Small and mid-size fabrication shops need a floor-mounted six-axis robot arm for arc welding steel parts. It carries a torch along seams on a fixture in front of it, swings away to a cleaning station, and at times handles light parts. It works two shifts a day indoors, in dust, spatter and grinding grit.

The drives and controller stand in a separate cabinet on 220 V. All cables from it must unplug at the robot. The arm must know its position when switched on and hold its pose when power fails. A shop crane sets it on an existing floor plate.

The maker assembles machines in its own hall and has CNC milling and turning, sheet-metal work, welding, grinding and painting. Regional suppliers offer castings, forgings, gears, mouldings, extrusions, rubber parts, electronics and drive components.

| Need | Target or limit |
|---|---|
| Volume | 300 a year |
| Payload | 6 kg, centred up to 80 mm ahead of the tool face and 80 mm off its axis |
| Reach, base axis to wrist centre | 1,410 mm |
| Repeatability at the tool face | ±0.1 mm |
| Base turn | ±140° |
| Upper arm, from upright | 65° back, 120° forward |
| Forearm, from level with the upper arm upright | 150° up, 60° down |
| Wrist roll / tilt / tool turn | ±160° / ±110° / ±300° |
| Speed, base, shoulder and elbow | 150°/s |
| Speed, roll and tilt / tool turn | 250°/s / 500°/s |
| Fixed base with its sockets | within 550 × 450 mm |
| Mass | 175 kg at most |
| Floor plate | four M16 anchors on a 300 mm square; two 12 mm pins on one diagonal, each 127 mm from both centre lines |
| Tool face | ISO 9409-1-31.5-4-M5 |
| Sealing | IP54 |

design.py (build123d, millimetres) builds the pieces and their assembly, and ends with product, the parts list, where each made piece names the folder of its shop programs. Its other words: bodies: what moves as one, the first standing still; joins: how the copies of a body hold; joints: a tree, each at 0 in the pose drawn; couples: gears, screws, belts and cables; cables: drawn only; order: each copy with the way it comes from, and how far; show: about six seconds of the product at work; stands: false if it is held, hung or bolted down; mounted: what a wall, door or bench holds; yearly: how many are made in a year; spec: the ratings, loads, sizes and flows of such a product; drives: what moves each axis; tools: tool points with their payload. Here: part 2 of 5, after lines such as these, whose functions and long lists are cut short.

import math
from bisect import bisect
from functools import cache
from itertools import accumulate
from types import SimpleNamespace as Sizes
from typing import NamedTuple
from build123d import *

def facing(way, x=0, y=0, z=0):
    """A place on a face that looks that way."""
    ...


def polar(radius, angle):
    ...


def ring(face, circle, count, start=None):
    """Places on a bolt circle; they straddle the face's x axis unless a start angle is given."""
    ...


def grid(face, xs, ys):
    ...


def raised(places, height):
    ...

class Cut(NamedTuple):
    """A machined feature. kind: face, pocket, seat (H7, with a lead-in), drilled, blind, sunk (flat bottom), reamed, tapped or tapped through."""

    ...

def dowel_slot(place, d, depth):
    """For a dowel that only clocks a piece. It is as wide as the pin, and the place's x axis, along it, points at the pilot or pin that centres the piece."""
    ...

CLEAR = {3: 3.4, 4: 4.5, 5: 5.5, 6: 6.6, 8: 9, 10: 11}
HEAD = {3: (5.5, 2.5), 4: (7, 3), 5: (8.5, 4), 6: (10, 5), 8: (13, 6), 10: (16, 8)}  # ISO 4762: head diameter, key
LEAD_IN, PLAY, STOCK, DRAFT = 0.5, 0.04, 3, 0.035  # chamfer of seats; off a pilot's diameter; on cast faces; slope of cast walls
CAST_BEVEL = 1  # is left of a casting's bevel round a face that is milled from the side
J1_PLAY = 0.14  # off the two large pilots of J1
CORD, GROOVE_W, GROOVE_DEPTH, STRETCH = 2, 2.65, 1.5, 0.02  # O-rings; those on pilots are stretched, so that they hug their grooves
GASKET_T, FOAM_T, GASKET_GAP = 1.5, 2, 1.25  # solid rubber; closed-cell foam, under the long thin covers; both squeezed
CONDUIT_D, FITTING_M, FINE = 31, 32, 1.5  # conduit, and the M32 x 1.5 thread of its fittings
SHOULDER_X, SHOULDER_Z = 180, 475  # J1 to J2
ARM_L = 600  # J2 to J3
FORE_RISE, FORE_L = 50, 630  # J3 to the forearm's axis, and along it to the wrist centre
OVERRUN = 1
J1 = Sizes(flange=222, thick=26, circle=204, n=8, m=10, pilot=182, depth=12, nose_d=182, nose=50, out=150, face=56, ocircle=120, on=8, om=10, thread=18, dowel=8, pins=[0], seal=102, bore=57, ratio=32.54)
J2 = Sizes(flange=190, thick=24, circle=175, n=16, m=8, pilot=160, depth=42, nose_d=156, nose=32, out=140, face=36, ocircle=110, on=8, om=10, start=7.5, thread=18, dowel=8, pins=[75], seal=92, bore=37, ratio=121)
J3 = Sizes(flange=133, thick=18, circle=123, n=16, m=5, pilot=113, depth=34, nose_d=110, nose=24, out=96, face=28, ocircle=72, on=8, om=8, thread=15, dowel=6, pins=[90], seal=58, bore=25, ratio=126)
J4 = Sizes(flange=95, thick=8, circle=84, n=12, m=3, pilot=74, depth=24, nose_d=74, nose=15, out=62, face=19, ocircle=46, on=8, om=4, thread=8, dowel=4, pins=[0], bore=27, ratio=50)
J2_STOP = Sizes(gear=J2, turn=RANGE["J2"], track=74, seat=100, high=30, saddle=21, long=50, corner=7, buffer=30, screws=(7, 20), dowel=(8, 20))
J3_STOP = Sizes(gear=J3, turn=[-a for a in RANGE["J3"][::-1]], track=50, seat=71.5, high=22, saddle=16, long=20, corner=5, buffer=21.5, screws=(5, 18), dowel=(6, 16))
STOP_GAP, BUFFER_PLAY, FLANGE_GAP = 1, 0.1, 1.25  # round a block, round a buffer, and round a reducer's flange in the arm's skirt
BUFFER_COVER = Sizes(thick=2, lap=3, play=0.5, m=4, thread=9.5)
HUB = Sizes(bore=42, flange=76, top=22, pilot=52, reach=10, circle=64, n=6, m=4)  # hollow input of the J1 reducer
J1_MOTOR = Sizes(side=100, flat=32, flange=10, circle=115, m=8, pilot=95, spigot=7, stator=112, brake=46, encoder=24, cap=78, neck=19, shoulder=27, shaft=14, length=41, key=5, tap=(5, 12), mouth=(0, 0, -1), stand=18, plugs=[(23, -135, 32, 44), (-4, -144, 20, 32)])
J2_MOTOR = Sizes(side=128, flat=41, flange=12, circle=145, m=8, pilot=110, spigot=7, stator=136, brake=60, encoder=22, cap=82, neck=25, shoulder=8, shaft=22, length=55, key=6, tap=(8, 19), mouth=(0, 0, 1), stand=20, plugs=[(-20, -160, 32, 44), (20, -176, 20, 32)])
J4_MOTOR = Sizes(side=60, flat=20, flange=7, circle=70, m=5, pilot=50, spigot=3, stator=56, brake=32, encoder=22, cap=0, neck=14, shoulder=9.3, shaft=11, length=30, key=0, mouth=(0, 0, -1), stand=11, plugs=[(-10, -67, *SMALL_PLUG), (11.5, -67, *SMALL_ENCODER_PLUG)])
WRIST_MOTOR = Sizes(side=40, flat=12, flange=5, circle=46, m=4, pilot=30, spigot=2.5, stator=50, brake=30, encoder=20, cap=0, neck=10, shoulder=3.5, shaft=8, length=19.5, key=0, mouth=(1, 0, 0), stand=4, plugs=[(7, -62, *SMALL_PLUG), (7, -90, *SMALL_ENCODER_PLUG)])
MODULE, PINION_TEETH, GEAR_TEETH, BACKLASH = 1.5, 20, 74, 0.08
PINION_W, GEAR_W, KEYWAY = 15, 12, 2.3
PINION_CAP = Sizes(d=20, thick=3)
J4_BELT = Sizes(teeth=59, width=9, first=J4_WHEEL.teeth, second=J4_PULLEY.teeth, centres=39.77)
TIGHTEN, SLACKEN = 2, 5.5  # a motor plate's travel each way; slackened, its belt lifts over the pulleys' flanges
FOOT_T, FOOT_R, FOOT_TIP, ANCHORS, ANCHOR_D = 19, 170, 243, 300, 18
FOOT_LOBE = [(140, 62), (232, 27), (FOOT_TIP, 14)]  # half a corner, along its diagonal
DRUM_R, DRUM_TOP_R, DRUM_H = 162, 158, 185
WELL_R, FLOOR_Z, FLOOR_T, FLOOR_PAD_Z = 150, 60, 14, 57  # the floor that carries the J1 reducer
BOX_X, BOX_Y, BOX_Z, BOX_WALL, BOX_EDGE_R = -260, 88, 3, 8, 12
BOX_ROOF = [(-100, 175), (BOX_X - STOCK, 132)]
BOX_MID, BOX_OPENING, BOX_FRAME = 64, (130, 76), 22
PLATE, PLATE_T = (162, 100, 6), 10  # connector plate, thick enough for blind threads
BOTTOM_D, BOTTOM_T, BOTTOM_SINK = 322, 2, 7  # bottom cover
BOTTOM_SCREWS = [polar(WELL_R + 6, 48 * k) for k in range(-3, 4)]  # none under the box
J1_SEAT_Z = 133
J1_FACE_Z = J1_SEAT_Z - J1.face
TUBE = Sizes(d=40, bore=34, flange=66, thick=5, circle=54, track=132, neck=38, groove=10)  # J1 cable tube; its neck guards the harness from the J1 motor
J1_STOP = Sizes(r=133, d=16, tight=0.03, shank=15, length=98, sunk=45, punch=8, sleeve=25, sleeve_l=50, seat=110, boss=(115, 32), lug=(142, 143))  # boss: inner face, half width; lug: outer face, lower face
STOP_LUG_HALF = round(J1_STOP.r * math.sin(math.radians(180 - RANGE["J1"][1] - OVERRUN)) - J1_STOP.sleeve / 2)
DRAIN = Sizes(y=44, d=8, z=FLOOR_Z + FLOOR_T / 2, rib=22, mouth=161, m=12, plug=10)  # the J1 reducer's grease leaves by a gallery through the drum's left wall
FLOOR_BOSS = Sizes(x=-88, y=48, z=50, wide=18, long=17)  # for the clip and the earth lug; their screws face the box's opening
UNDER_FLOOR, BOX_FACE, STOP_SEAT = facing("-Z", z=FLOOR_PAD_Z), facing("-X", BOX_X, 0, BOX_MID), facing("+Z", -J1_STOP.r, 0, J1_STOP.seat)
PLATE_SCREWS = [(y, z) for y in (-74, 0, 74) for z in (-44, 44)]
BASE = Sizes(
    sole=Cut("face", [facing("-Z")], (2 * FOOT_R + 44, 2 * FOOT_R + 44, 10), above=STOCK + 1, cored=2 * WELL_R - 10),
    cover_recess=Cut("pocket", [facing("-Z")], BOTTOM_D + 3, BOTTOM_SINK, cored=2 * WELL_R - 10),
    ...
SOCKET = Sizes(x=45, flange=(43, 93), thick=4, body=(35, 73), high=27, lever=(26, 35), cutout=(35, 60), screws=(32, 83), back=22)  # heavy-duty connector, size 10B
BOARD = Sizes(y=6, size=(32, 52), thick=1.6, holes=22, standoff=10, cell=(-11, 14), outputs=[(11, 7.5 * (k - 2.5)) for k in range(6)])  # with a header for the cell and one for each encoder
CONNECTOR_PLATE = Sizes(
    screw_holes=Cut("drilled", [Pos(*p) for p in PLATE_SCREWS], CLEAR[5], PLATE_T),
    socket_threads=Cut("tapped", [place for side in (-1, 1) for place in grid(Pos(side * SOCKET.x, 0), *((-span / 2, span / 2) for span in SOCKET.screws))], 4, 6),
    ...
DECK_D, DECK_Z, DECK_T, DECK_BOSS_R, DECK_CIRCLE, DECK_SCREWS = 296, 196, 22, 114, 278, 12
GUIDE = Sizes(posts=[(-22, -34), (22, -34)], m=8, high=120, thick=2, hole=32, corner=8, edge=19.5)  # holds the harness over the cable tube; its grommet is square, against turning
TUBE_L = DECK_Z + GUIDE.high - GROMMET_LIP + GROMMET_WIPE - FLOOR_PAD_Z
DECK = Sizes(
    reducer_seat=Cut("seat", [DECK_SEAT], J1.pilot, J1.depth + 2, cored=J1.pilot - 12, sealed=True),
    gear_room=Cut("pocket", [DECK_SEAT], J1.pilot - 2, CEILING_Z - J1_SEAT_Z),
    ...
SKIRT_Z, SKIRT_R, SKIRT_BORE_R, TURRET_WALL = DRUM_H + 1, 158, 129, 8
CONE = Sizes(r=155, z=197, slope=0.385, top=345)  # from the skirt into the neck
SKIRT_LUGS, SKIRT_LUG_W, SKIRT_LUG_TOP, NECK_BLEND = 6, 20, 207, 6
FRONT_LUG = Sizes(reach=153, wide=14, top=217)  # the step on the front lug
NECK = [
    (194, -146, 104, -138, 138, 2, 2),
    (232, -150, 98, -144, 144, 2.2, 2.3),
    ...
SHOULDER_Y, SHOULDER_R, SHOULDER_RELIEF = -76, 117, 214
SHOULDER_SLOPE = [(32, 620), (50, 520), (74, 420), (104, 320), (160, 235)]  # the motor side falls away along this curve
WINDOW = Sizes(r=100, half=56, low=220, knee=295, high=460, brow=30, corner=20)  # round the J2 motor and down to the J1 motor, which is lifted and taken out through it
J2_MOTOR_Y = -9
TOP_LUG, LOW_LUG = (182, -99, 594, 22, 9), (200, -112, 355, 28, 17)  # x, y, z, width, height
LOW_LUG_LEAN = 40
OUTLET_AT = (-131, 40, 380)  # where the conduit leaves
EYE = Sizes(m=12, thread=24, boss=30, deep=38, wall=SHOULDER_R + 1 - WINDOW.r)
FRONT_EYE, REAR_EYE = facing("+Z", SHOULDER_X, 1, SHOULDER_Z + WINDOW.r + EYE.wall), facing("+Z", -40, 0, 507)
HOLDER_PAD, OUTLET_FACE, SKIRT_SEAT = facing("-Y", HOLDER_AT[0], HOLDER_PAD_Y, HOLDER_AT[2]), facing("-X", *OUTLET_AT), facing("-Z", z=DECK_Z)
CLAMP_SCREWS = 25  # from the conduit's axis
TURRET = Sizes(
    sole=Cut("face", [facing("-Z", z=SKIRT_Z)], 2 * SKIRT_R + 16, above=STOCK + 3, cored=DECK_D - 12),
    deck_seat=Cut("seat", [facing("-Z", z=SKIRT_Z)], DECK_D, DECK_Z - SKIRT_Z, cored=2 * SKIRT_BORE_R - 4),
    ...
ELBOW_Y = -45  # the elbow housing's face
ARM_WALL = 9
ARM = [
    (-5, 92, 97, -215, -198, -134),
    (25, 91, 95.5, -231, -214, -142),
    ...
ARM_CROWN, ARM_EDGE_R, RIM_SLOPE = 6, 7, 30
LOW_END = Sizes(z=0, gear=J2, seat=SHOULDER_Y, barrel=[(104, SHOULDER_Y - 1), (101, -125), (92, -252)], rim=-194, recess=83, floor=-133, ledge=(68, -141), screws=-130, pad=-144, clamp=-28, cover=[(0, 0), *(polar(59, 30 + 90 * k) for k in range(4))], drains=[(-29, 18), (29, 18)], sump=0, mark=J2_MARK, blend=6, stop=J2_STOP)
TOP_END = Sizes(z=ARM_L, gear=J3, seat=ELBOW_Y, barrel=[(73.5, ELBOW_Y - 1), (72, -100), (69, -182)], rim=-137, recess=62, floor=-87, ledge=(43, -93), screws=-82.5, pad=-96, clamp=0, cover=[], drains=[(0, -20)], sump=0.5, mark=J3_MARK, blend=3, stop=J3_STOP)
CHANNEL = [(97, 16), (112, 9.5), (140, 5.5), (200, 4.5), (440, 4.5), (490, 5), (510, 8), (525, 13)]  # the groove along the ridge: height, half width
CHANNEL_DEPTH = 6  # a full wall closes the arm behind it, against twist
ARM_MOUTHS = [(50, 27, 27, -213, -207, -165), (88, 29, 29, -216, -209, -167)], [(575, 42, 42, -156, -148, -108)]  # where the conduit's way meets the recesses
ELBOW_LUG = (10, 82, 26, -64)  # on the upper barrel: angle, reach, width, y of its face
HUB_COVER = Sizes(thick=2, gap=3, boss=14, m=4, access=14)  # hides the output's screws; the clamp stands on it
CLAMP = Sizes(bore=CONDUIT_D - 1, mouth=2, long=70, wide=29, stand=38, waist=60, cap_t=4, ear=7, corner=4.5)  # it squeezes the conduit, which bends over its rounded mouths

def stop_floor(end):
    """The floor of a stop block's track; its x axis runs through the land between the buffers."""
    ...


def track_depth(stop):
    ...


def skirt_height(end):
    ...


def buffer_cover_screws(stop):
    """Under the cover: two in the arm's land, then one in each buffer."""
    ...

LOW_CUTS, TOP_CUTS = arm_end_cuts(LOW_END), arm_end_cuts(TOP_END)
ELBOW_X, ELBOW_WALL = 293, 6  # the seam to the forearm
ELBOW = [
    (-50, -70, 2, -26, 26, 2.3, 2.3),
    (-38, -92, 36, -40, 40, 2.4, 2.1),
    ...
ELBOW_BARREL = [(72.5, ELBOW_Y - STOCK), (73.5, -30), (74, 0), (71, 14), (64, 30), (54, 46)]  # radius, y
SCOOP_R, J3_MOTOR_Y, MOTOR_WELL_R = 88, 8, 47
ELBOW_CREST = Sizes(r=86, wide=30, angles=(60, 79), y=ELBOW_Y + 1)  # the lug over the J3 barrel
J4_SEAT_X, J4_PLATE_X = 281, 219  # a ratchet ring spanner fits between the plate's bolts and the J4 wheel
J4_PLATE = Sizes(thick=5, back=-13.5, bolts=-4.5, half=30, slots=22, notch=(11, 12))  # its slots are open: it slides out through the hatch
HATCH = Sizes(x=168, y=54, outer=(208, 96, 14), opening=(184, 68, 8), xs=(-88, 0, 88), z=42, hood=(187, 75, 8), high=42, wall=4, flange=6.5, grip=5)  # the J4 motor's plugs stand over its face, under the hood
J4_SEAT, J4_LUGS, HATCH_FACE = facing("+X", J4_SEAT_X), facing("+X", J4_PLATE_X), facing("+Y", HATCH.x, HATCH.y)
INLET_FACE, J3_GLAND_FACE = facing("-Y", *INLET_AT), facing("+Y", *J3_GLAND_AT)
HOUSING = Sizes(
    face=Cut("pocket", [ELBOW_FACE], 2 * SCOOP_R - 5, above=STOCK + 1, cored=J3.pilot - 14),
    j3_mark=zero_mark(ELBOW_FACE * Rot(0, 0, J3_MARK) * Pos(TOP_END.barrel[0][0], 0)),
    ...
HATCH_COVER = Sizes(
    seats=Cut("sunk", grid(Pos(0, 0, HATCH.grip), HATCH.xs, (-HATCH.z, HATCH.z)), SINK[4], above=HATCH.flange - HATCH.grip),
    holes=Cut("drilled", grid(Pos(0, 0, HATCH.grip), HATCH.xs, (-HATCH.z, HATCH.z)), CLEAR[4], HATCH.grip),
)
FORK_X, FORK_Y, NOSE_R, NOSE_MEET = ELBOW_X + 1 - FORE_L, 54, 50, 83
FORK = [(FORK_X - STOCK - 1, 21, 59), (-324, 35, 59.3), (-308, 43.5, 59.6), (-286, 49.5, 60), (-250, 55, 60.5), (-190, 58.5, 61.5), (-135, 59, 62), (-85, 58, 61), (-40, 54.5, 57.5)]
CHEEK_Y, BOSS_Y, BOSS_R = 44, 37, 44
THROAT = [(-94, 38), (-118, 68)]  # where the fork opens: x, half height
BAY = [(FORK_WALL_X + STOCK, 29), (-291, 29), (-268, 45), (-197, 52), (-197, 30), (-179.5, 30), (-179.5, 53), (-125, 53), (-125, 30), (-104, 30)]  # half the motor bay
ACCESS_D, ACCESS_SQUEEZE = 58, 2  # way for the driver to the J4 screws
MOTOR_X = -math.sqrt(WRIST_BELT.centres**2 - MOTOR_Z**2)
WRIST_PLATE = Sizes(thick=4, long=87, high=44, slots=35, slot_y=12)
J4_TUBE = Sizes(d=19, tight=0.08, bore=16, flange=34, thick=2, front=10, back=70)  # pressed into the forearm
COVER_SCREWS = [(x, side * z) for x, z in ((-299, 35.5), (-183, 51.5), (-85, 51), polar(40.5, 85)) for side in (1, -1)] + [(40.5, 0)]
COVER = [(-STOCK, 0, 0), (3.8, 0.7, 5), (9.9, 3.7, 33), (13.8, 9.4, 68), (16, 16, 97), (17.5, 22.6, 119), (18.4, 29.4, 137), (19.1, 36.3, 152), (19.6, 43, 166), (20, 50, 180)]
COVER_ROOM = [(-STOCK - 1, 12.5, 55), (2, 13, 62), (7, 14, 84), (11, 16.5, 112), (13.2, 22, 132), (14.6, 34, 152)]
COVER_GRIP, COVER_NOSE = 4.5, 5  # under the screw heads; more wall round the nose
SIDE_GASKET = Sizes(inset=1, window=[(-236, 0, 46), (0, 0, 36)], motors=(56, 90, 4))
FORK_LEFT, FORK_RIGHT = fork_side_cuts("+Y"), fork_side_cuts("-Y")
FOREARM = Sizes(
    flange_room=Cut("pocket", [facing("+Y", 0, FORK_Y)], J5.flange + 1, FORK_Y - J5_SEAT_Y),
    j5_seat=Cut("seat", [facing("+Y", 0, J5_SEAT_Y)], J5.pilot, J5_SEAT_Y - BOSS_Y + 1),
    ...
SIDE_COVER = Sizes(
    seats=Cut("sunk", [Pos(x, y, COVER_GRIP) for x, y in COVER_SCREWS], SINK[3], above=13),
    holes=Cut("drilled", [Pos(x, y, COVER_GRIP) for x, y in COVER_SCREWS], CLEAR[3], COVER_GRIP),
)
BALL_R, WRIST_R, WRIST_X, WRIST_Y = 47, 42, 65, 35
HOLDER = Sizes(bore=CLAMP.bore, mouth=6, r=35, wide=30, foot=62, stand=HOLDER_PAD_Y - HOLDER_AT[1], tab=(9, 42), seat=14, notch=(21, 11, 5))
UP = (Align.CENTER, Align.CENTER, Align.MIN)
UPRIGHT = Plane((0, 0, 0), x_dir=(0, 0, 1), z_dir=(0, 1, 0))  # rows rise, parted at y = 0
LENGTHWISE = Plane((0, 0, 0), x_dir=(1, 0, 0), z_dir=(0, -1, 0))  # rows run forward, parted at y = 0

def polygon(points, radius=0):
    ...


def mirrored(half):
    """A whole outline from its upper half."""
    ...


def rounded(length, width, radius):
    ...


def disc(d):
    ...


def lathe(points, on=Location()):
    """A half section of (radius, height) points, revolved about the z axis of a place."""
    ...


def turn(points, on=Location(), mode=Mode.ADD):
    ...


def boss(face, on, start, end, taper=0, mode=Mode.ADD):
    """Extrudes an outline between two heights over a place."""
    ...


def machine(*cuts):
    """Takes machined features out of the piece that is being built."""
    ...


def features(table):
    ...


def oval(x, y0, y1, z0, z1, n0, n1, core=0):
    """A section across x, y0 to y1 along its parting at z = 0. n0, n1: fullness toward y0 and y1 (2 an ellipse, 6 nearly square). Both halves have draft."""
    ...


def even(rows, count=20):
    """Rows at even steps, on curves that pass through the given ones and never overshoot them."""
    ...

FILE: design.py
def inset(rows, wall):
    """The rows of the room inside a wall."""
    around = [(rows[max(k - 1, 0)], rows[min(k + 1, len(rows) - 1)]) for k in range(len(rows))]
    return [(r[0], *(r[i] + wall * math.hypot(1, (b[i] - a[i]) / (b[0] - a[0])) * (1 if i % 2 else -1) for i in range(1, 5)), *r[5:]) for r, (a, b) in zip(rows, around)]


def ovals(rows, plane):
    return [plane * oval(*row) for row in even(rows)]


def two_circles(first, second):
    """The outline round two circles (x, y, radius)."""
    (x1, y1, r1), (x2, y2, r2) = first, second
    way, spread = math.degrees(math.atan2(y2 - y1, x2 - x1)), math.degrees(math.acos((r1 - r2) / math.hypot(x2 - x1, y2 - y1)))
    a, b, c = (Vector(x1, y1) + Vector(*polar(r1, way + t)) for t in (spread, 180, -spread))
    d, e, f = (Vector(x2, y2) + Vector(*polar(r2, way + t)) for t in (-spread, 0, spread))
    return Face(Wire([Edge.make_three_point_arc(a, b, c), Edge.make_line(c, d), Edge.make_three_point_arc(d, e, f), Edge.make_line(f, a)]))


def arc_slot(radius, width, start, end, round_ends=(True, True)):
    """A slot whose centre line runs from one angle to another; each end is round or square."""
    outer, inner = ([Vector(*polar(r, a)) for a in (start, (start + end) / 2, end)] for r in (radius + width / 2, radius - width / 2))
    tips = [[Vector(*polar(radius, a)) + Vector(*polar(width / 2, a + way))] * is_round for a, way, is_round in zip((start, end), (-90, 90), round_ends)]
    runs = [outer, (outer[2], *tips[1], inner[2]), inner[::-1], (inner[0], *tips[0], outer[0])]
    return Face(Wire([Edge.make_three_point_arc(*points) if len(points) == 3 else Edge.make_line(*points) for points in runs]))


def spur_outline(teeth):
    """Involute teeth of 20 degrees, the first on the x axis."""
    pitch_r = MODULE * teeth / 2
    base_r, root_r, tip_r = pitch_r * math.cos(math.radians(20)), pitch_r - 1.25 * MODULE, pitch_r + MODULE
    involute = lambda r: math.tan(a := math.acos(min(base_r / r, 1))) - a
    half = lambda r: math.degrees((math.pi * MODULE - 2 * BACKLASH) / (4 * pitch_r) + involute(pitch_r) - involute(r))
    start = max(base_r, root_r + 0.45)
    flank = [(r, half(r)) for r in (start, (start + tip_r) / 2, tip_r)]
    foot = (root_r, half(start) + math.degrees(0.3 / root_r))
    edges = []
    for k in range(teeth):
        at = lambda point, side, k=k: polar(point[0], 360 * k / teeth + side * point[1])
        edges += [
            Edge.make_line(at(foot, -1), at(flank[0], -1)),
            Edge.make_three_point_arc(*(at(p, -1) for p in flank)),
            Edge.make_line(at(flank[2], -1), at(flank[2], 1)),
            Edge.make_three_point_arc(*(at(p, 1) for p in flank[::-1])),
            Edge.make_line(at(flank[0], 1), at(foot, 1)),
            Edge.make_line(at(foot, 1), at(foot, -1, k + 1)),
        ]
    return Face(Wire(edges))


# ================================================================ Base
def foot_outline():
    with BuildSketch(mode=Mode.PRIVATE) as foot:
        Circle(FOOT_R)
        with PolarLocations(0, 4, 45):
            add(polygon(mirrored(FOOT_LOBE)))
        fillet([v for v in foot.vertices() if abs(math.hypot(v.X, v.Y) - FOOT_R) < 0.1 and abs(v.Y) > 1], 50)
    return foot.face()


def rear_box(wall=0):
    """The connector box, or the room in it."""
    (x0, z0), (x1, z1) = BOX_ROOF
    back, lean = x1 + (BOX_FRAME if wall else 0), DRAFT * (z0 - FOOT_T)
    outline = [(x0, BOX_Z + wall), (x0, z0 - wall), (back + 0.5, z1 - wall), (back - 1.5, FOOT_T), (back - 1, BOX_Z + wall)]
    with BuildPart(mode=Mode.PRIVATE) as box:
        with BuildSketch(Plane.XZ):
            Polygon(*outline, align=None)
        extrude(amount=BOX_Y + 1, both=True)
        with BuildSketch(Plane.YZ):
            half = [(BOX_Y - wall - 0.7, BOX_Z - 1), (BOX_Y - wall, FOOT_T), (BOX_Y - wall - lean, z0 + 1)]
            Polygon(*half, *((-y, z) for y, z in half[::-1]), align=None)
        extrude(amount=2 * BOX_X, mode=Mode.INTERSECT)
        eaves = box.faces().sort_by(Axis.Z)[-1].edges().sort_by(Axis.Y)
        fillet([eaves[0], eaves[-1]], BOX_EDGE_R - wall)
        with BuildSketch(Plane.XZ) as side:
            Polygon(*outline, align=None)
            fillet(side.vertices().sort_by_distance((back, z1))[0], 20 - wall)
            fillet(side.vertices().sort_by_distance((back, BOX_Z))[0], 12 - wall)
        extrude(amount=BOX_Y + 1, both=True, mode=Mode.INTERSECT)
        if not wall:  # the bevels beside the milled face
            for way in (1, -1):
                corner = polygon([(-10, -10 * way), (10, 10 * way), (-10, 10 * way)])
                loft([Pos(BOX_X, way * (y - CAST_BEVEL), z) * corner for y, z in half], ruled=True, mode=Mode.SUBTRACT)
    return box.part


@cache
def base_body():
    """The casting's outside, with the well for the J1 reducer."""
    top, floor = DRUM_H + STOCK, FLOOR_Z + FLOOR_T
    with BuildPart(mode=Mode.PRIVATE) as body:
        boss(foot_outline(), facing("-Z", z=FOOT_T), 0, FOOT_T + STOCK, taper=1.5)
        turn([(0, FOOT_T - 1), (DRUM_R, FOOT_T - 1), (DRUM_TOP_R, top), (0, top)])
        add(rear_box())
        turn([(0, J1_FACE_Z + STOCK), (86, J1_FACE_Z + STOCK), (92, floor), (WELL_R - 9, floor), (WELL_R - 3, floor + 6), (WELL_R, top), (0, top)], mode=Mode.SUBTRACT)
        inner, half = J1_STOP.boss
        boss(polygon(mirrored([(-inner, half), (-WELL_R - 1, half)])), facing("-Z", z=J1_STOP.seat), 0, J1_STOP.seat - floor + 1, taper=-1.5)  # for the stop pin
        boss(disc(DRAIN.rib), facing("+Y", z=DRAIN.z), J1.out / 2 + 2, WELL_R + 2)
    return body.part


@cache
def base_room():
    """The cable room under the floor and in the box."""
    pad = FLOOR_PAD_Z - STOCK
    with BuildPart(mode=Mode.PRIVATE) as room:
        add(rear_box(BOX_WALL))
        turn([(0, FLOOR_Z), (DRUM_R - 2, FLOOR_Z), (DRUM_R - 2, DRUM_H), (0, DRUM_H)], mode=Mode.SUBTRACT)
        turn([(0, -STOCK - 1), (WELL_R, -STOCK - 1), (WELL_R - 2, FLOOR_Z - 6), (WELL_R - 8, FLOOR_Z), (78, FLOOR_Z), (72, pad), (0, pad)])
        for side in (1, -1):
            middle = Pos(FLOOR_BOSS.x + (FLOOR_BOSS.long - STOCK) / 2, side * FLOOR_BOSS.y)
            boss(rounded(FLOOR_BOSS.long + STOCK, FLOOR_BOSS.wide, 2), middle, FLOOR_BOSS.z - FLOOR_BOSS.wide / 2, FLOOR_Z + 1, taper=-1.5, mode=Mode.SUBTRACT)
        boss(disc(DRAIN.rib), facing("+Y", z=DRAIN.z), DRAIN.y, WELL_R + 2, mode=Mode.SUBTRACT)
        boss(rounded(*BOX_OPENING, 8), BOX_FACE, -BOX_FRAME, STOCK + 3)
    return room.part


def make_base():
    with BuildPart() as base:
        add(base_body())
        add(base_room(), mode=Mode.SUBTRACT)
        machine(*features(BASE))
    return base.part


def make_bottom_cover():
    with BuildPart() as cover:
        with BuildSketch():
            Circle(BOTTOM_D / 2)
            with Locations(*BOTTOM_SCREWS):
                Circle(CLEAR[4] / 2, mode=Mode.SUBTRACT)
        extrude(amount=BOTTOM_T)
    return cover.part


def make_bottom_gasket():
    with BuildPart() as gasket:
        with BuildSketch():
            Circle(BOTTOM_D / 2)
            Circle(WELL_R, mode=Mode.SUBTRACT)
            with Locations(*BOTTOM_SCREWS):
                Circle(CLEAR[4] / 2, mode=Mode.SUBTRACT)
        extrude(amount=FOAM_T)
    return gasket.part


def make_connector_plate():
    with BuildPart() as plate:
        with BuildSketch():
            RectangleRounded(*PLATE)
            with Locations((-SOCKET.x, 0), (SOCKET.x, 0)):
                RectangleRounded(*SOCKET.cutout, 3, mode=Mode.SUBTRACT)
        extrude(amount=-PLATE_T)
        machine(*features(CONNECTOR_PLATE))
    return plate.part


def make_box_gasket():
    with BuildPart() as gasket:
        with BuildSketch():
            RectangleRounded(*PLATE)
            RectangleRounded(*BOX_OPENING, 3, mode=Mode.SUBTRACT)
            with Locations(*PLATE_SCREWS):
                Circle(CLEAR[5] / 2, mode=Mode.SUBTRACT)
        extrude(amount=GASKET_T)
    return gasket.part


def make_battery_board():
    with BuildPart() as board:
        with BuildSketch():
            Rectangle(*BOARD.size)
            with Locations((0, -BOARD.holes), (0, BOARD.holes)):
                Circle(1.6, mode=Mode.SUBTRACT)
        extrude(amount=BOARD.thick)
    return board.part


def cable_tube_section():
    r, bore, groove = (TUBE.d - PLAY) / 2, TUBE.bore / 2, [TUBE.groove - GROOVE_W / 2, TUBE.groove + GROOVE_W / 2]
    outside = [(TUBE.flange / 2, -TUBE.thick), (TUBE.flange / 2, 0), (r, 0), (r, groove[0]), (TUBE.d / 2 - GROOVE_DEPTH, groove[0]), (TUBE.d / 2 - GROOVE_DEPTH, groove[1]), (r, groove[1]), (r, TUBE.track), (TUBE.neck / 2, TUBE.track + 3), (TUBE.neck / 2, TUBE_L)]
    return outside + [(bore + LEAD_IN, TUBE_L), (bore, TUBE_L - LEAD_IN), (bore, 2 - TUBE.thick), (bore + 2, -TUBE.thick)]


TUBE_HOLES = Cut("drilled", ring(facing("-Z", z=-TUBE.thick), TUBE.circle, 4), CLEAR[5], TUBE.thick)


def make_j1_cable_tube():
    with BuildPart() as tube:
        turn(cable_tube_section())
        machine(TUBE_HOLES)
    return tube.part


def stop_pin_section():
    s = J1_STOP
    seat, shank = (s.d + s.tight) / 2, s.shank / 2
    return [(seat - 0.5, 0), (seat, 2), (seat, s.sunk - 2), (shank, s.sunk), (shank, s.length - 1), (shank - 1, s.length)]


def make_j1_stop_pin():
    with BuildPart() as pin:
        turn([(0, 0), *stop_pin_section(), (0, J1_STOP.length)])
    return pin.part


# ================================================================ Turret
def stop_lug():
    """The lug under the gear housing that meets the J1 stop."""
    outer, low = J1_STOP.lug
    with BuildPart(mode=Mode.PRIVATE) as lug:
        boss(polygon(mirrored([(DECK_BOSS_R - 8, STOP_LUG_HALF), (outer, STOP_LUG_HALF)]), 2), Location(), low, DECK_Z - DECK_T - STOCK + 1, taper=-1.2)
    return lug.part


def make_j1_gear_housing():
    r, under = (DECK_D - J1_PLAY) / 2, DECK_Z - DECK_T - STOCK
    with BuildPart() as deck:
        turn([(0, J1_SEAT_Z), (DECK_BOSS_R, J1_SEAT_Z), (DECK_BOSS_R + 1.5, under), (r, under), (r, DECK_Z - LEAD_IN), (r - LEAD_IN, DECK_Z), (0, DECK_Z)])
        add(stop_lug())
        machine(*features(DECK))
    return deck.part


GEAR_HOLES = Cut("drilled", ring(Pos(0, 0, GEAR_W), HUB.circle, HUB.n), CLEAR[HUB.m], GEAR_W)


def make_centre_gear():
    with BuildPart() as gear:
        extrude(spur_outline(GEAR_TEETH), amount=GEAR_W, dir=(0, 0, 1))
        machine(Cut("seat", [facing("-Z")], HUB.pilot, GEAR_W), GEAR_HOLES)
    return gear.part


def make_j1_pinion():
    with BuildPart() as pinion:
        extrude(spur_outline(PINION_TEETH), amount=PINION_W, dir=(0, 0, 1))
        machine(Cut("seat", [facing("-Z")], J1_MOTOR.shaft, PINION_W))
        Box(J1_MOTOR.shaft / 2 + KEYWAY, J1_MOTOR.key, PINION_W, align=(Align.MIN, Align.CENTER, Align.MIN), mode=Mode.SUBTRACT)
    return pinion.part


def make_pinion_cap():
    with BuildPart() as cap:
        Cylinder(PINION_CAP.d / 2, PINION_CAP.thick, align=UP)
        Hole(CLEAR[5] / 2)
    return cap.part


GUIDE_OUTLINE = [(-32, GUIDE.edge), (-32, GUIDE.posts[0][1] - 10), (32, GUIDE.posts[0][1] - 10), (32, GUIDE.edge)]


def make_harness_guide():
    with BuildPart() as guide:
        with BuildSketch():
            add(polygon(GUIDE_OUTLINE, 6))
            RectangleRounded(GUIDE.hole, GUIDE.hole, GUIDE.corner, mode=Mode.SUBTRACT)
            with Locations(*GUIDE.posts):
                Circle(CLEAR[GUIDE.m] / 2, mode=Mode.SUBTRACT)
        extrude(amount=GUIDE.thick)
    return guide.part


def beyond_slope(inward=0):
    """All that lies beyond the sloping motor side of the turret."""
    points = [Vector(-400, y - inward, z) for y, z in SHOULDER_SLOPE]
    corners = [points[-1], Vector(-400, 300, points[-1].Z), Vector(-400, 300, points[0].Z), points[0]]
    return Solid.extrude(Face(Wire([Edge.make_spline(points), *(Edge.make_line(a, b) for a, b in zip(corners, corners[1:]))])), (800, 0, 0))


def turret_window(less):
    r, half, low, high = WINDOW.r - less, WINDOW.half - less, WINDOW.low + less, WINDOW.high - less
    centre, corners = Vector(SHOULDER_X, SHOULDER_Z), [Vector(WINDOW.brow + less, high), Vector(-half, high), Vector(-half, low), Vector(half, low), Vector(half, WINDOW.knee + less)]
    upper, lower = (centre + (corner - centre).normalized().rotate(Axis.Z, way * math.degrees(math.acos(r / (corner - centre).length))) * r for corner, way in ((corners[0], -1), (corners[-1], 1)))
    face = Face(Wire([*Wire.make_polygon([upper, *corners, lower], close=False).edges(), Edge.make_three_point_arc(lower, centre + Vector(r, 0), upper)]))
    return face.fillet_2d(WINDOW.corner, [v for v in face.vertices() if abs(v.X) < WINDOW.half + 1])


def skirt_lug(angle):
    """The side view of a lug on the skirt."""
    reach = [polar(SKIRT_R + 1.5, angle + way * math.degrees(SKIRT_LUG_W / 2 / SKIRT_R))[0] for way in (-1, 1)]
    return polygon([(min(reach), SKIRT_Z - STOCK), (max(reach), SKIRT_Z - STOCK), (max(reach), SKIRT_LUG_TOP), (min(reach), SKIRT_LUG_TOP)])


@cache
def turret_body():
    """The casting's outside, with the rough pocket for the J2 reducer."""
    low, face, axis = SKIRT_Z - STOCK, SHOULDER_Y - STOCK, facing("+Y", SHOULDER_X, 0, SHOULDER_Z)
    with BuildPart(mode=Mode.PRIVATE) as lugs:
        for angle in range(0, 360, 360 // SKIRT_LUGS):
            if angle % 180:
                boss(skirt_lug(angle), facing("-Y"), 0, -math.copysign(SKIRT_R + 2, polar(1, angle)[1]))
            else:
                boss(rounded(30, SKIRT_LUG_W, 1), Pos(*polar(SKIRT_R - 12, angle)), low, SKIRT_LUG_TOP)
        turn([(0, low), (SKIRT_R + 1.5, low), (SKIRT_R + 1.5, SKIRT_LUG_TOP), (0, SKIRT_LUG_TOP)], mode=Mode.INTERSECT)
    with BuildPart(mode=Mode.PRIVATE) as body:
        loft([UPRIGHT * oval(*row, core=(CONE.r - CONE.slope * (row[0] - CONE.z)) * (row[0] < CONE.top)) for row in even(NECK, 44)])
        turn([(0, low), (SKIRT_R, low), (SKIRT_R, CONE.z), (0, CONE.z)])
        turn([(0, face), (SHOULDER_R - 8, face), (SHOULDER_R - 3.5, face + 3), (SHOULDER_R - 2, face + 9), (SHOULDER_R, 0), (SHOULDER_R - 3, 100), (0, 100)], axis)
        add(beyond_slope(), mode=Mode.SUBTRACT)
        add(lugs.part)
        boss(rounded(30, FRONT_LUG.wide, 1), Pos(FRONT_LUG.reach - 15, 0), low + 1, FRONT_LUG.top)
        boss(rounded(*TOP_LUG[3:], 1), facing("-Y", *TOP_LUG[:3]), -47, 0)
        boss(Rot(0, 0, LOW_LUG_LEAN) * rounded(*LOW_LUG[3:], 1), facing("-Y", *LOW_LUG[:3]), -80, 0)
        boss(rounded(HOLDER.wide + 6, HOLDER.foot + 6, 6), HOLDER_PAD * Rot(180, 0, 0), -STOCK, 45, taper=-2)
        boss(two_circles((0, 0, 23), (-OUTLET_AT[1], 0, 24)), OUTLET_FACE, -40, STOCK)
        for eye, deep in ((FRONT_EYE, TURRET_WALL), (REAR_EYE, EYE.deep)):
            turn([(0, -deep), (EYE.boss / 2, -deep), (EYE.boss / 2, -CAST_BEVEL), (EYE.boss / 2 - CAST_BEVEL - STOCK, STOCK), (0, STOCK)], eye)
        pocket, pilot = J2.pilot / 2 - STOCK, J2_MOTOR.pilot / 2 - STOCK
        floor = SHOULDER_Y + J2.depth
        turn([(0, face - 35), (pocket + 1, face - 35), (pocket - 1.5, floor - 3), (pocket - 4.5, floor), (pilot, floor), (pilot - 1, 0), (0, 0)], axis, Mode.SUBTRACT)
    return body.part


@cache
def turret_room():
    """The room for the J1 motor and the harness, open below and on the motor side."""
    low, axis = SKIRT_Z - STOCK - 1, facing("+Y", SHOULDER_X, 0, SHOULDER_Z)
    with BuildPart(mode=Mode.PRIVATE) as room:
        loft(ovals(inset(NECK, TURRET_WALL)[1:-1], UPRIGHT))
        add(beyond_slope(TURRET_WALL + 1), mode=Mode.SUBTRACT)
        turn([(0, low), (DECK_D / 2 - STOCK, low), (DECK_D / 2 - STOCK, DECK_Z - STOCK), (SKIRT_BORE_R, DECK_Z - STOCK), (SKIRT_BORE_R, 243), (108, 296), (0, 296)])
        collar, behind = SHOULDER_RELIEF / 2 + TURRET_WALL, SHOULDER_Y + TURRET_WALL  # a full wall round the relief, through which the neck is fed
        turn([(0, -110), (collar, -110), (collar, behind), (SHOULDER_R - 9, behind + TURRET_WALL), (SHOULDER_R - 9, J2_MOTOR_Y + STOCK), (0, J2_MOTOR_Y + STOCK)], axis, Mode.SUBTRACT)
        loft([facing("-Y", y=y) * turret_window(DRAFT * (y - J2_MOTOR_Y) / 2) for y in (J2_MOTOR_Y + STOCK, SKIRT_R + 10)])
        boss(rounded(24, 70, 8), HOLDER_PAD, -20, 0, mode=Mode.SUBTRACT)
        boss(disc(EYE.boss - 4), REAR_EYE, -EYE.deep, 0, mode=Mode.SUBTRACT)
        boss(disc(FITTING_M + 14), OUTLET_FACE, -15, 0, mode=Mode.SUBTRACT)
        boss(disc(FITTING_M + 4), OUTLET_FACE, -50, -15)
    return room.part


def make_turret():
    with BuildPart() as turret:
        add(turret_body())
        add(turret_room(), mode=Mode.SUBTRACT)
        machine(*features(TURRET))
    return turret.part


def clamp_body_outline():
    return [(-CLAMP.waist / 2, -CLAMP.stand), (CLAMP.waist / 2, -CLAMP.stand), (CLAMP.waist / 2, -CLAMP.ear), (CLAMP.long / 2, -CLAMP.ear), (CLAMP.long / 2, 0), (-CLAMP.long / 2, 0), (-CLAMP.long / 2, -CLAMP.ear), (-CLAMP.waist / 2, -CLAMP.ear)]


def clamp_holes(top, depth):
    return Cut("drilled", grid(facing("+Y", 0, top), (-CLAMP_SCREWS, CLAMP_SCREWS), [0]), CLEAR[5], depth)


def clamp_profile(piece):
    """The end view of a half of a clamp or of the holder, about the conduit's axis."""
    with BuildSketch(mode=Mode.PRIVATE) as half:
        if piece == "Clamp body":
            Polygon(*clamp_body_outline(), align=None)
        elif piece == "Clamp cap":
            Circle(CLAMP.bore / 2 + CLAMP.cap_t)
            Rectangle(CLAMP.long, 2 * CLAMP.ear)
        else:
            Circle(HOLDER.r)
            Rectangle(HOLDER.tab[1], 2 * HOLDER.tab[0], align=(Align.MIN, Align.CENTER))
            if piece == "Holder foot":
                Rectangle(HOLDER.foot, HOLDER.stand, align=(Align.CENTER, Align.MAX))
        Rectangle(100, 60, align=(Align.CENTER, Align.MAX if "cap" in piece else Align.MIN), mode=Mode.SUBTRACT)
        Circle((CLAMP if "Clamp" in piece else HOLDER).bore / 2, mode=Mode.SUBTRACT)
        outside = CLAMP.bore / 2 + CLAMP.cap_t if piece == "Clamp cap" else math.hypot(CLAMP.waist / 2, CLAMP.ear) if piece == "Clamp body" else HOLDER.r
        fillet([v for v in half.vertices() if abs(math.hypot(v.X, v.Y) - outside) < 0.01 and abs(v.Y) > 1], CLAMP.corner)
    return half.face()


CLAMP_CUTS = {
    "Clamp body": [clamp_holes(0, CLAMP.stand)],
    "Clamp cap": [clamp_holes(CLAMP.ear, CLAMP.ear)],
    "Holder foot": [clamp_holes(0, HOLDER.stand)],
    "Holder cap": [Cut("face", grid(facing("+Y", 0, HOLDER.seat), (-CLAMP_SCREWS - 5, CLAMP_SCREWS + 5), [0]), HOLDER.notch, above=HOLDER.r - HOLDER.seat), clamp_holes(HOLDER.seat, HOLDER.seat)],
}


def clamp_half(piece, size):
    r, end = size.bore / 2, size.wide / 2
    with BuildPart() as half:
        extrude(clamp_profile(piece), amount=end, both=True)
        with BuildSketch(Plane.XZ):  # the bore's rounded mouths
            with Locations((0, end - size.mouth / 2), (0, size.mouth / 2 - end)):
                Rectangle(r + size.mouth, size.mouth, align=(Align.MIN, Align.CENTER))
            with Locations((r + size.mouth, end - size.mouth), (r + size.mouth, size.mouth - end)):
                Circle(size.mouth, mode=Mode.SUBTRACT)
        revolve(axis=Axis.Z, mode=Mode.SUBTRACT)
        machine(*CLAMP_CUTS[piece])
    return half.part


def make_holder_foot():
    return clamp_half("Holder foot", HOLDER)


def make_holder_cap():
    return clamp_half("Holder cap", HOLDER)


def make_clamp_body():
    return clamp_half("Clamp body", CLAMP)


def make_clamp_cap():
    return clamp_half("Clamp cap", CLAMP)


# ================================================================ Upper arm
def arm_section(z, outer, inner, ridge, edge, back):
    face = polygon([(-outer, edge), (0, ridge), (outer, edge), (inner, back), (0, back + ARM_CROWN), (-inner, back)])
    return Pos(0, 0, z) * face.fillet_2d(ARM_EDGE_R, [v for v in face.vertices() if abs(v.X) > 1])


def beyond_rim(end):
    """All that lies beyond the slanted rim of a recess; the rim falls away to both sides, for draft."""
    roof = polygon([(-130, 130 * DRAFT), (0, 0), (130, 130 * DRAFT), (130, -110), (-130, -110)])
    return Pos(0, end.rim, end.z) * Rot(-RIM_SLOPE if end.z else RIM_SLOPE, 0, 0) * Solid.extrude(Pos(0, 0, -150) * roof, (0, 0, 300))


def channel_outline():
    """The groove's outline, on a face that looks along -y."""
    left, right = ([Vector(side * w, z) for z, w in even(CHANNEL, 30)] for side in (-1, 1))
    return Face(Wire([Edge.make_spline(right), Edge.make_line(right[-1], left[-1]), Edge.make_spline(left[::-1]), Edge.make_line(left[0], right[0])]))


@cache
def arm_groove():
    """The groove along the ridge, and the air over it."""
    floor, out = [Vector(ridge + CHANNEL_DEPTH, z) for z, _, _, ridge, _, _ in even(ARM)], min(row[3] for row in ARM) - 11
    with BuildPart(mode=Mode.PRIVATE) as groove:
        with BuildSketch(Plane.YZ):
            with BuildLine():
                Spline(*floor)
                Polyline(floor[-1], (out, floor[-1].Y), (out, floor[0].Y), floor[0])
            make_face()
        extrude(amount=2 * CHANNEL[0][1], both=True)
        boss(channel_outline(), facing("-Y"), 0, 1 - out, mode=Mode.INTERSECT)
    return groove.part


@cache
def arm_body():
    with BuildPart(mode=Mode.PRIVATE) as body:
        loft([arm_section(*row) for row in even(ARM)])
        for end in (LOW_END, TOP_END):
            (r, y), *rest = end.barrel
            turn([(0, y + STOCK + 2), (r, y + STOCK), *rest, (0, rest[-1][1])], facing("+Y", z=end.z))
            fillet(body.edges(Select.NEW), end.blend)
            add(beyond_rim(end), mode=Mode.SUBTRACT)
        angle, reach, wide, y = ELBOW_LUG
        boss(Rot(0, 0, angle) * polygon([(60, -wide / 2), (reach, -wide / 2), (reach, wide / 2 - 4), (60, wide / 2 + 2)]), facing("-Y", z=ARM_L), 2 - ELBOW_Y, -y)
    return body.part


@cache
def arm_room():
    """Both recesses, and the conduit's way between them."""
    rows = [(z, outer - ARM_WALL, inner - ARM_WALL, ridge + CHANNEL_DEPTH + ARM_WALL, edge + ARM_WALL, back - ARM_WALL) for z, outer, inner, ridge, edge, back in ARM[4:-3]]
    rows = [*ARM_MOUTHS[0], *rows, *ARM_MOUTHS[1]]
    with BuildPart(mode=Mode.PRIVATE) as room:
        loft([arm_section(*row) for row in even(rows)])
        for end in (LOW_END, TOP_END):
            out, (r, ledge) = end.barrel[-1][1] - 5, end.ledge
            turn([(0, end.floor), (r - 6, end.floor), (r, ledge), (end.recess - 1, ledge), (end.recess, ledge - 1), (end.recess + 1, out), (0, out)], facing("+Y", z=end.z))
            boss(rounded(CLAMP.long + 2, CLAMP.wide - 2, 4), facing("-Y", z=end.z + end.clamp), -end.floor - 1, STOCK - end.pad, mode=Mode.SUBTRACT)
            for x, z in end.cover:
                boss(disc(HUB_COVER.boss), facing("-Y", x, 0, end.z + z), -end.floor - 1, STOCK - end.pad, mode=Mode.SUBTRACT)
    return room.part


def arm_skirt_room(end):
    """The rough pocket for a reducer's flange."""
    r, mouth, floor = end.gear.flange / 2 + 1 - STOCK, end.barrel[0][1] + STOCK + 3, end.seat - end.gear.face + 2 * STOCK
    return lathe([(0, mouth), (r, mouth), (r - 1, floor + 3), (r - 4, floor), (0, floor)], facing("+Y", z=end.z))


def track_outline(stop):
    """A stop block's track, with the two slots through which the buffers go in."""
    outer, apex = stop.gear.flange / 2 + FLANGE_GAP, Vector(stop.long / 2 / math.sin(math.radians(stop.buffer)), 0)
    with BuildSketch(mode=Mode.PRIVATE) as track:
        Circle(outer)
        with PolarLocations(outer, 2, -stop.buffer, 4 * stop.buffer):
            Rectangle(30, stop.long)
        Circle(stop.track, mode=Mode.SUBTRACT)
        Polygon(apex, *(apex + Vector(*polar(outer, side * stop.buffer)) for side in (-1, 1)), align=None, mode=Mode.SUBTRACT)
        fillet(track.vertices().sort_by_distance(apex)[:2], stop.corner)
    return track.face()


def buffer_cover_half(stop):
    """Degrees from a buffer cover's middle to its end."""
    return stop.buffer + math.degrees(math.asin((stop.long / 2 + BUFFER_COVER.lap) / stop.seat))

def make_upper_arm():
    with BuildPart() as arm:
        add(arm_body())
        add(arm_room(), mode=Mode.SUBTRACT)
        add(arm_groove(), mode=Mode.SUBTRACT)
        for end, cuts in ((LOW_END, LOW_CUTS), (TOP_END, TOP_CUTS)):
            stop, half, top = end.stop, buffer_cover_half(end.stop), skirt_height(end) + 1
            machine(*features(cuts))
            boss(track_outline(stop), stop_floor(end), 0, top, mode=Mode.SUBTRACT)
            boss(arc_slot(stop.seat + stop.corner, 2 * stop.corner, -half, half), stop_floor(end), -BUFFER_COVER.lap - BUFFER_COVER.play, top, mode=Mode.SUBTRACT)  # the buffer cover's seat
    return arm.part


def hub_cover(end):
    with BuildPart() as cover:
        with BuildSketch():
            Circle(end.recess - HUB_COVER.gap)
            with Locations((-CLAMP_SCREWS, end.clamp), (CLAMP_SCREWS, end.clamp)):
                Circle(CLEAR[5] / 2, mode=Mode.SUBTRACT)
            with Locations(*end.drains):  # for the grease plugs
                Circle(HUB_COVER.access / 2, mode=Mode.SUBTRACT)
            if end.cover:
                with Locations(*end.cover):
                    Circle(CLEAR[HUB_COVER.m] / 2, mode=Mode.SUBTRACT)
        extrude(amount=HUB_COVER.thick)
    return cover.part


def make_j2_hub_cover():
    return hub_cover(LOW_END)


def make_j3_hub_cover():
    return hub_cover(TOP_END)


def stop_outline(stop):
    """A stop block lies across the y axis, with the reducer's axis as its origin. Each end meets its buffer face on face."""
    reach, outer = 180 - (stop.turn[1] - stop.turn[0]) / 2 - OVERRUN - stop.buffer, stop.gear.flange / 2 + FLANGE_GAP - STOP_GAP
    apex = Vector(0, stop.long / 2 / math.sin(math.radians(reach)))
    with BuildSketch(mode=Mode.PRIVATE) as outline:
        Polygon(apex, *(apex + Vector(*polar(2 * outer, 90 + side * reach)) for side in (-1, 1)), align=None)
        Circle(outer, mode=Mode.INTERSECT)
        Circle(stop.track + STOP_GAP, mode=Mode.SUBTRACT)
    return outline.face()


def stop_cuts(stop):
    gear, pitch = stop.gear, 360 / stop.gear.n
    x, y = polar(gear.circle / 2, 90 - pitch / 2)
    (d, length), (first, second) = stop.dowel, (facing("-Z", *polar(gear.circle / 2, 90 + side * pitch)) for side in (-1, 1))
    return Sizes(
        step=Cut("pocket", [facing("-Z")], gear.nose_d + 2 * STOP_GAP, gear.nose - gear.thick + STOP_GAP / 2),  # over the reducer's nose
        saddle=Cut("face", [Pos(0, y, stop.saddle)], (round(2 * x + HEAD[gear.m][0] + 2), 44, 5), above=stop.high - stop.saddle),
        holes=Cut("drilled", grid(Pos(0, y, stop.saddle), (-x, x), [0]), CLEAR[gear.m], stop.saddle),
        dowel=Cut("reamed", [first], d, length / 2 + 0.5),
        slot=dowel_slot(second, d, length / 2 + 0.5),
    )


def stop_block(stop):
    with BuildPart() as block:
        boss(stop_outline(stop), Location(), 0, stop.high)
        machine(*features(stop_cuts(stop)))
    return block.part


def make_j2_stop_block():
    return stop_block(J2_STOP)


def make_j3_stop_block():
    return stop_block(J3_STOP)


def buffer_outline(stop):
    """A buffer lies across the x axis, with the reducer's axis as its origin; the block strikes its +y face."""
    with BuildSketch(mode=Mode.PRIVATE) as outline:
        Rectangle(2 * stop.seat, stop.long - 2 * BUFFER_PLAY, align=(Align.MIN, Align.CENTER))
        Circle(stop.seat, mode=Mode.INTERSECT)
        Circle(stop.track + BUFFER_PLAY, mode=Mode.SUBTRACT)
        fillet(outline.vertices().group_by(Axis.Y)[0].sort_by(Axis.X)[0], stop.corner)
    return outline.face()


def buffer_thread(stop):
    return Cut("tapped", [Rot(0, 0, -stop.buffer) * buffer_cover_screws(stop)[2]], BUFFER_COVER.m, BUFFER_COVER.thread)


def buffer(stop):
    with BuildPart() as pad:
        boss(buffer_outline(stop), Location(), 0, track_depth(stop))
        machine(buffer_thread(stop))
    return pad.part


def make_j2_buffer():
    return buffer(J2_STOP)


def make_j3_buffer():
    return buffer(J3_STOP)


def buffer_cover(end):
    stop, half, thick = end.stop, buffer_cover_half(end.stop), BUFFER_COVER.thick
    with BuildPart() as cover:
        boss(arc_slot(stop.seat + thick / 2, thick, -half, half, (False, False)), Location(), -BUFFER_COVER.lap, skirt_height(end) - BUFFER_COVER.play)
        machine(Cut("drilled", raised(buffer_cover_screws(stop), thick), CLEAR[BUFFER_COVER.m], thick + 1))
    return cover.part


def make_j2_buffer_cover():
    return buffer_cover(LOW_END)


def make_j3_buffer_cover():
    return buffer_cover(TOP_END)


# ================================================================ Elbow
@cache
def elbow_body():
    """The casting's outside, with the rough pockets for the J3 reducer and motor."""
    axis, face, floor, pocket = facing("+Y", z=-FORE_RISE), ELBOW_Y - STOCK, ELBOW_Y + J3.depth, J3.pilot / 2 - STOCK
    with BuildPart(mode=Mode.PRIVATE) as body:
        loft(ovals(ELBOW, LENGTHWISE))
        turn([(0, face), *ELBOW_BARREL, (0, ELBOW_BARREL[-1][1])], axis)
        turn([(0, floor), (pocket - 4, floor), (pocket - 1, floor - 3), (pocket, face), (SCOOP_R - 2, face), (SCOOP_R + 4, face - 20), (0, face - 20)], axis, Mode.SUBTRACT)
        crest = arc_slot(ELBOW_CREST.r, ELBOW_CREST.wide, *(-a for a in ELBOW_CREST.angles[::-1]), (False, False))
        boss(crest, axis, ELBOW_CREST.y, -10, taper=-1.5)
        turn([(0, J3_MOTOR_Y + STOCK), (MOTOR_WELL_R - 1, J3_MOTOR_Y + STOCK), (MOTOR_WELL_R + 1, 70), (0, 70)], axis, Mode.SUBTRACT)
        turn([(0, STOCK), (21, STOCK), (22, -20), (0, -20)], INLET_FACE)
        turn([(0, STOCK), (14, STOCK), (15, -20), (0, -20)], J3_GLAND_FACE)
        boss(rounded(*HATCH.outer), HATCH_FACE * Rot(180, 0, 0), -STOCK, 35, taper=-2)
    return body.part


@cache
def elbow_room():
    """The room for the J4 drive and the harness, open at the front and at the hatch."""
    axis, wall_x = facing("+Y", z=-FORE_RISE), J4_SEAT_X - 14
    with BuildPart(mode=Mode.PRIVATE) as room:
        loft(ovals(inset(ELBOW, ELBOW_WALL)[2:], LENGTHWISE))
        boss(disc(140), facing("+X", wall_x), 0, 40, mode=Mode.SUBTRACT)
        turn([(0, -70), (SCOOP_R + 9, -70), (SCOOP_R + 5, ELBOW_Y + 7), (68, ELBOW_Y + 7), (65, 10), (55, 20), (55, 70), (0, 70)], axis, Mode.SUBTRACT)
        boss(rounded(HATCH.outer[0] + 18, 130, 10), HATCH_FACE, -9, 10, mode=Mode.SUBTRACT)
        boss(disc(42), INLET_FACE, -13, 0, mode=Mode.SUBTRACT)
        boss(disc(30), J3_GLAND_FACE, -14, 0, mode=Mode.SUBTRACT)
        for side in (-1, 1):  # lugs for the J4 motor plate
            boss(Pos(J4_PLATE.bolts, side * 45) * rounded(15, 58, 5), J4_LUGS, -15, STOCK, mode=Mode.SUBTRACT)
        boss(rounded(*HATCH.opening), HATCH_FACE, -26, 12)
        boss(disc(J4.pilot - 2 * STOCK), facing("+X"), wall_x - 1, ELBOW_X + STOCK + 1)
    return room.part


def make_elbow_housing():
    with BuildPart() as elbow:
        add(elbow_body())
        add(elbow_room(), mode=Mode.SUBTRACT)
        machine(*features(HOUSING))
    return elbow.part


@cache
def hatch_cover_body():
    with BuildPart(mode=Mode.PRIVATE) as cover:
        boss(rounded(*HATCH.hood), Location(), 0, HATCH.high, taper=1.5)
        fillet(cover.faces().sort_by(Axis.Z)[-1].edges(), HATCH.wall + 2)
        boss(rounded(*HATCH.outer), Location(), -STOCK, HATCH.flange, taper=2)
    return cover.part


@cache
def hatch_cover_room():
    with BuildPart(mode=Mode.PRIVATE) as room:
        boss(rounded(HATCH.hood[0] - 2 * HATCH.wall, HATCH.hood[1] - 2 * HATCH.wall, HATCH.wall), Location(), -STOCK - 1, HATCH.high - HATCH.wall, taper=1.5)
        fillet(room.faces().sort_by(Axis.Z)[-1].edges(), 2)
    return room.part


def make_elbow_cover():
    with BuildPart() as cover:
        add(hatch_cover_body())
        add(hatch_cover_room(), mode=Mode.SUBTRACT)
        split(bisect_by=Plane.XY)
        machine(*features(HATCH_COVER))
    return cover.part


def make_elbow_gasket():
    with BuildPart() as gasket:
        with BuildSketch():
            RectangleRounded(*HATCH.outer)
            RectangleRounded(*HATCH.opening, mode=Mode.SUBTRACT)
            with Locations(*[(x, y) for x in HATCH.xs for y in (-HATCH.z, HATCH.z)]):
                Circle(CLEAR[4] / 2, mode=Mode.SUBTRACT)
        extrude(amount=GASKET_T)
    return gasket.part


J4_PLATE_OUTLINE = mirrored([(J4_PLATE.notch[0], J4_PLATE.notch[1]), (J4_PLATE.back, J4_PLATE.notch[1]), (J4_PLATE.back, J4_PLATE.half), (round(J4_BELT.centres) + J4_PLATE.half, J4_PLATE.half)])
J4_PLATE_THREADS = Cut("tapped through", ring(Pos(J4_BELT.centres, 0, J4_PLATE.thick), J4_MOTOR.circle, 4), J4_MOTOR.m, J4_PLATE.thick)
WRIST_PLATE_THREADS = Cut("tapped through", ring(Pos(0, 0, WRIST_PLATE.thick), WRIST_MOTOR.circle, 4), WRIST_MOTOR.m, WRIST_PLATE.thick)


def make_j4_motor_plate():
    with BuildPart() as plate:
        with BuildSketch():
            add(polygon(J4_PLATE_OUTLINE, 3))
            with Locations((J4_BELT.centres, 0)):
                Circle(J4_MOTOR.pilot / 2 + 0.15, mode=Mode.SUBTRACT)
            with Locations((J4_PLATE.back, -J4_PLATE.slots), (J4_PLATE.back, J4_PLATE.slots)):
                SlotCenterToCenter(2 * (J4_PLATE.bolts + SLACKEN - J4_PLATE.back), CLEAR[5], mode=Mode.SUBTRACT)
        extrude(amount=J4_PLATE.thick)
        machine(J4_PLATE_THREADS)
    return plate.part


# ================================================================ Forearm
def side_outline(points, nose, height):
    """The forearm's side view through points (x, half height), with a round nose about J5."""
    knots = [*(row[:2] for row in FORK), polar(NOSE_R, NOSE_MEET)]
    run = [0, *accumulate(math.dist(a, b) for a, b in zip(knots, knots[1:]))]
    top = [Vector(x, z, height) for x, z in (*points, polar(nose, NOSE_MEET))]
    ways = [(top[1] - top[0]) / run[1], Vector(*polar((top[-1] - top[-2]).length / (run[-1] - run[-2]), NOSE_MEET - 90))]
    upper = Edge.make_spline(top, ways, parameters=run, scale=False)
    lower = upper.mirror(Plane.XZ)
    return Face(Wire([upper, Edge.make_three_point_arc(top[-1], (nose, 0, height), lower @ 1), lower, Edge.make_line(lower @ 0, top[0])]))


def crowned(side, middle, y):
    """The half height at y of a section that arches from its middle to the covers' faces."""
    fall = middle - side - DRAFT * FORK_Y / 2
    radius = (FORK_Y**2 + fall**2) / (2 * fall)
    return middle - DRAFT * y / 2 - radius + math.sqrt(radius**2 - y**2)


@cache
def fork_body():
    """The casting's outside, with the motor bay right through it."""
    with BuildPart(mode=Mode.PRIVATE) as body:
        levels = [(FORK_Y + STOCK) * math.sin(math.radians(a)) / math.sin(math.radians(75)) for a in range(0, 76, 15)]
        loft([facing("-Y") * side_outline([(x + (x < FORK_X) * (y - 57) * DRAFT / 2, crowned(h, middle, y)) for x, h, middle in FORK], crowned(NOSE_R, NOSE_R + 3, y), y) for y in levels])
        boss(polygon(mirrored(BAY), 4), facing("-Y") * Rot(180, 0, 0), -FORK_Y - STOCK, 0, taper=1.2, mode=Mode.SUBTRACT)
        mirror(about=Plane.XZ)
    return body.part


@cache
def fork_gap():
    """The gap between the cheeks, and the way through the wall behind it."""
    with BuildPart(mode=Mode.PRIVATE) as gap:
        boss(polygon(mirrored([*THROAT, (NOSE_R + 8, THROAT[-1][1])])), facing("-Y"), -CHEEK_Y, CHEEK_Y)
        for way in ("+Y", "-Y"):
            turn([(0, BOSS_Y), (BOSS_R - 1, BOSS_Y), (BOSS_R, CHEEK_Y + 1), (0, CHEEK_Y + 1)], facing(way), Mode.SUBTRACT)
        boss(disc(ACCESS_D), facing("+X"), BAY[-1][0] - 2, THROAT[0][0] + 1)
    return gap.part


def make_forearm():
    with BuildPart() as fork:
        add(fork_body())
        add(fork_gap(), mode=Mode.SUBTRACT)
        machine(*features(FORK_LEFT), *features(FORK_RIGHT), *features(FOREARM))
    return fork.part


def cover_level(height, side, rear, nose=0):
    narrow, short = 1 - side / FORK[5][1], (FORK_X + rear) / FORK_X
    points = [(max(x, FORK_X) * short, (h + 3 * (x < FORK_X)) * narrow) for x, h, _ in FORK]
    return side_outline(points, NOSE_R * narrow - nose, height)


@cache
def side_cover_body():
    with BuildPart(mode=Mode.PRIVATE) as cover:
        loft([cover_level(*level) for level in COVER])
    return cover.part


@cache
def side_cover_room():
    """The room for a belt and its pulleys."""
    with BuildPart(mode=Mode.PRIVATE) as room:
        loft([cover_level(*level, COVER_NOSE) for level in COVER_ROOM])
    return room.part


def make_side_cover():
    with BuildPart() as cover:
        add(side_cover_body())
        add(side_cover_room(), mode=Mode.SUBTRACT)
        split(bisect_by=Plane.XY)
        machine(*features(SIDE_COVER))
    return cover.part


def make_side_gasket():
    less = SIDE_GASKET.inset
    top = [(max(x, FORK_X + less), h - less + 4 * (x < FORK_X)) for x, h, _ in FORK] + [polar(NOSE_R - less, NOSE_MEET)]
    edge = mirrored(top[::-1])
    with BuildPart() as gasket:
        with BuildSketch():
            with BuildLine():
                Polyline(*edge)
                ThreePointArc(edge[-1], (NOSE_R - less, 0), edge[0])
            make_face()
            add(two_circles(*SIDE_GASKET.window), mode=Mode.SUBTRACT)
            with Locations((MOTOR_X, 0)):
                RectangleRounded(*SIDE_GASKET.motors, mode=Mode.SUBTRACT)
            with Locations(*COVER_SCREWS):
                Circle(CLEAR[3] / 2, mode=Mode.SUBTRACT)
        extrude(amount=FOAM_T)
    return gasket.part


def make_wrist_motor_plate():
    with BuildPart() as plate:
        with BuildSketch():
            with Locations(((TIGHTEN - SLACKEN) / 2, 0)):
                RectangleRounded(WRIST_PLATE.long, WRIST_PLATE.high, 5)
                with Locations((-WRIST_PLATE.slots, WRIST_PLATE.slot_y), (WRIST_PLATE.slots, WRIST_PLATE.slot_y)):
                    SlotCenterToCenter(TIGHTEN + SLACKEN, CLEAR[4], mode=Mode.SUBTRACT)
            Circle(WRIST_MOTOR.pilot / 2 + 0.15, mode=Mode.SUBTRACT)
        extrude(amount=WRIST_PLATE.thick)
        machine(WRIST_PLATE_THREADS)
    return plate.part


def j4_tube_section():
    r, spigot, bore, t = (J4_TUBE.d - 0.1) / 2, (J4_TUBE.d + J4_TUBE.tight) / 2, J4_TUBE.bore / 2, J4_TUBE
    return [(r - LEAD_IN, -t.back), (r, LEAD_IN - t.back), (r, 0), (t.flange / 2, 0), (t.flange / 2, t.thick), (spigot, t.thick), (spigot, t.front - LEAD_IN), (spigot - LEAD_IN, t.front), (bore, t.front), (bore, -t.back)]


def make_j4_cable_tube():
    with BuildPart() as tube:
        turn(j4_tube_section())
    return tube.part


# ================================================================ Wrist
BALL_END_X = math.sqrt(BALL_R**2 - WRIST_R**2)
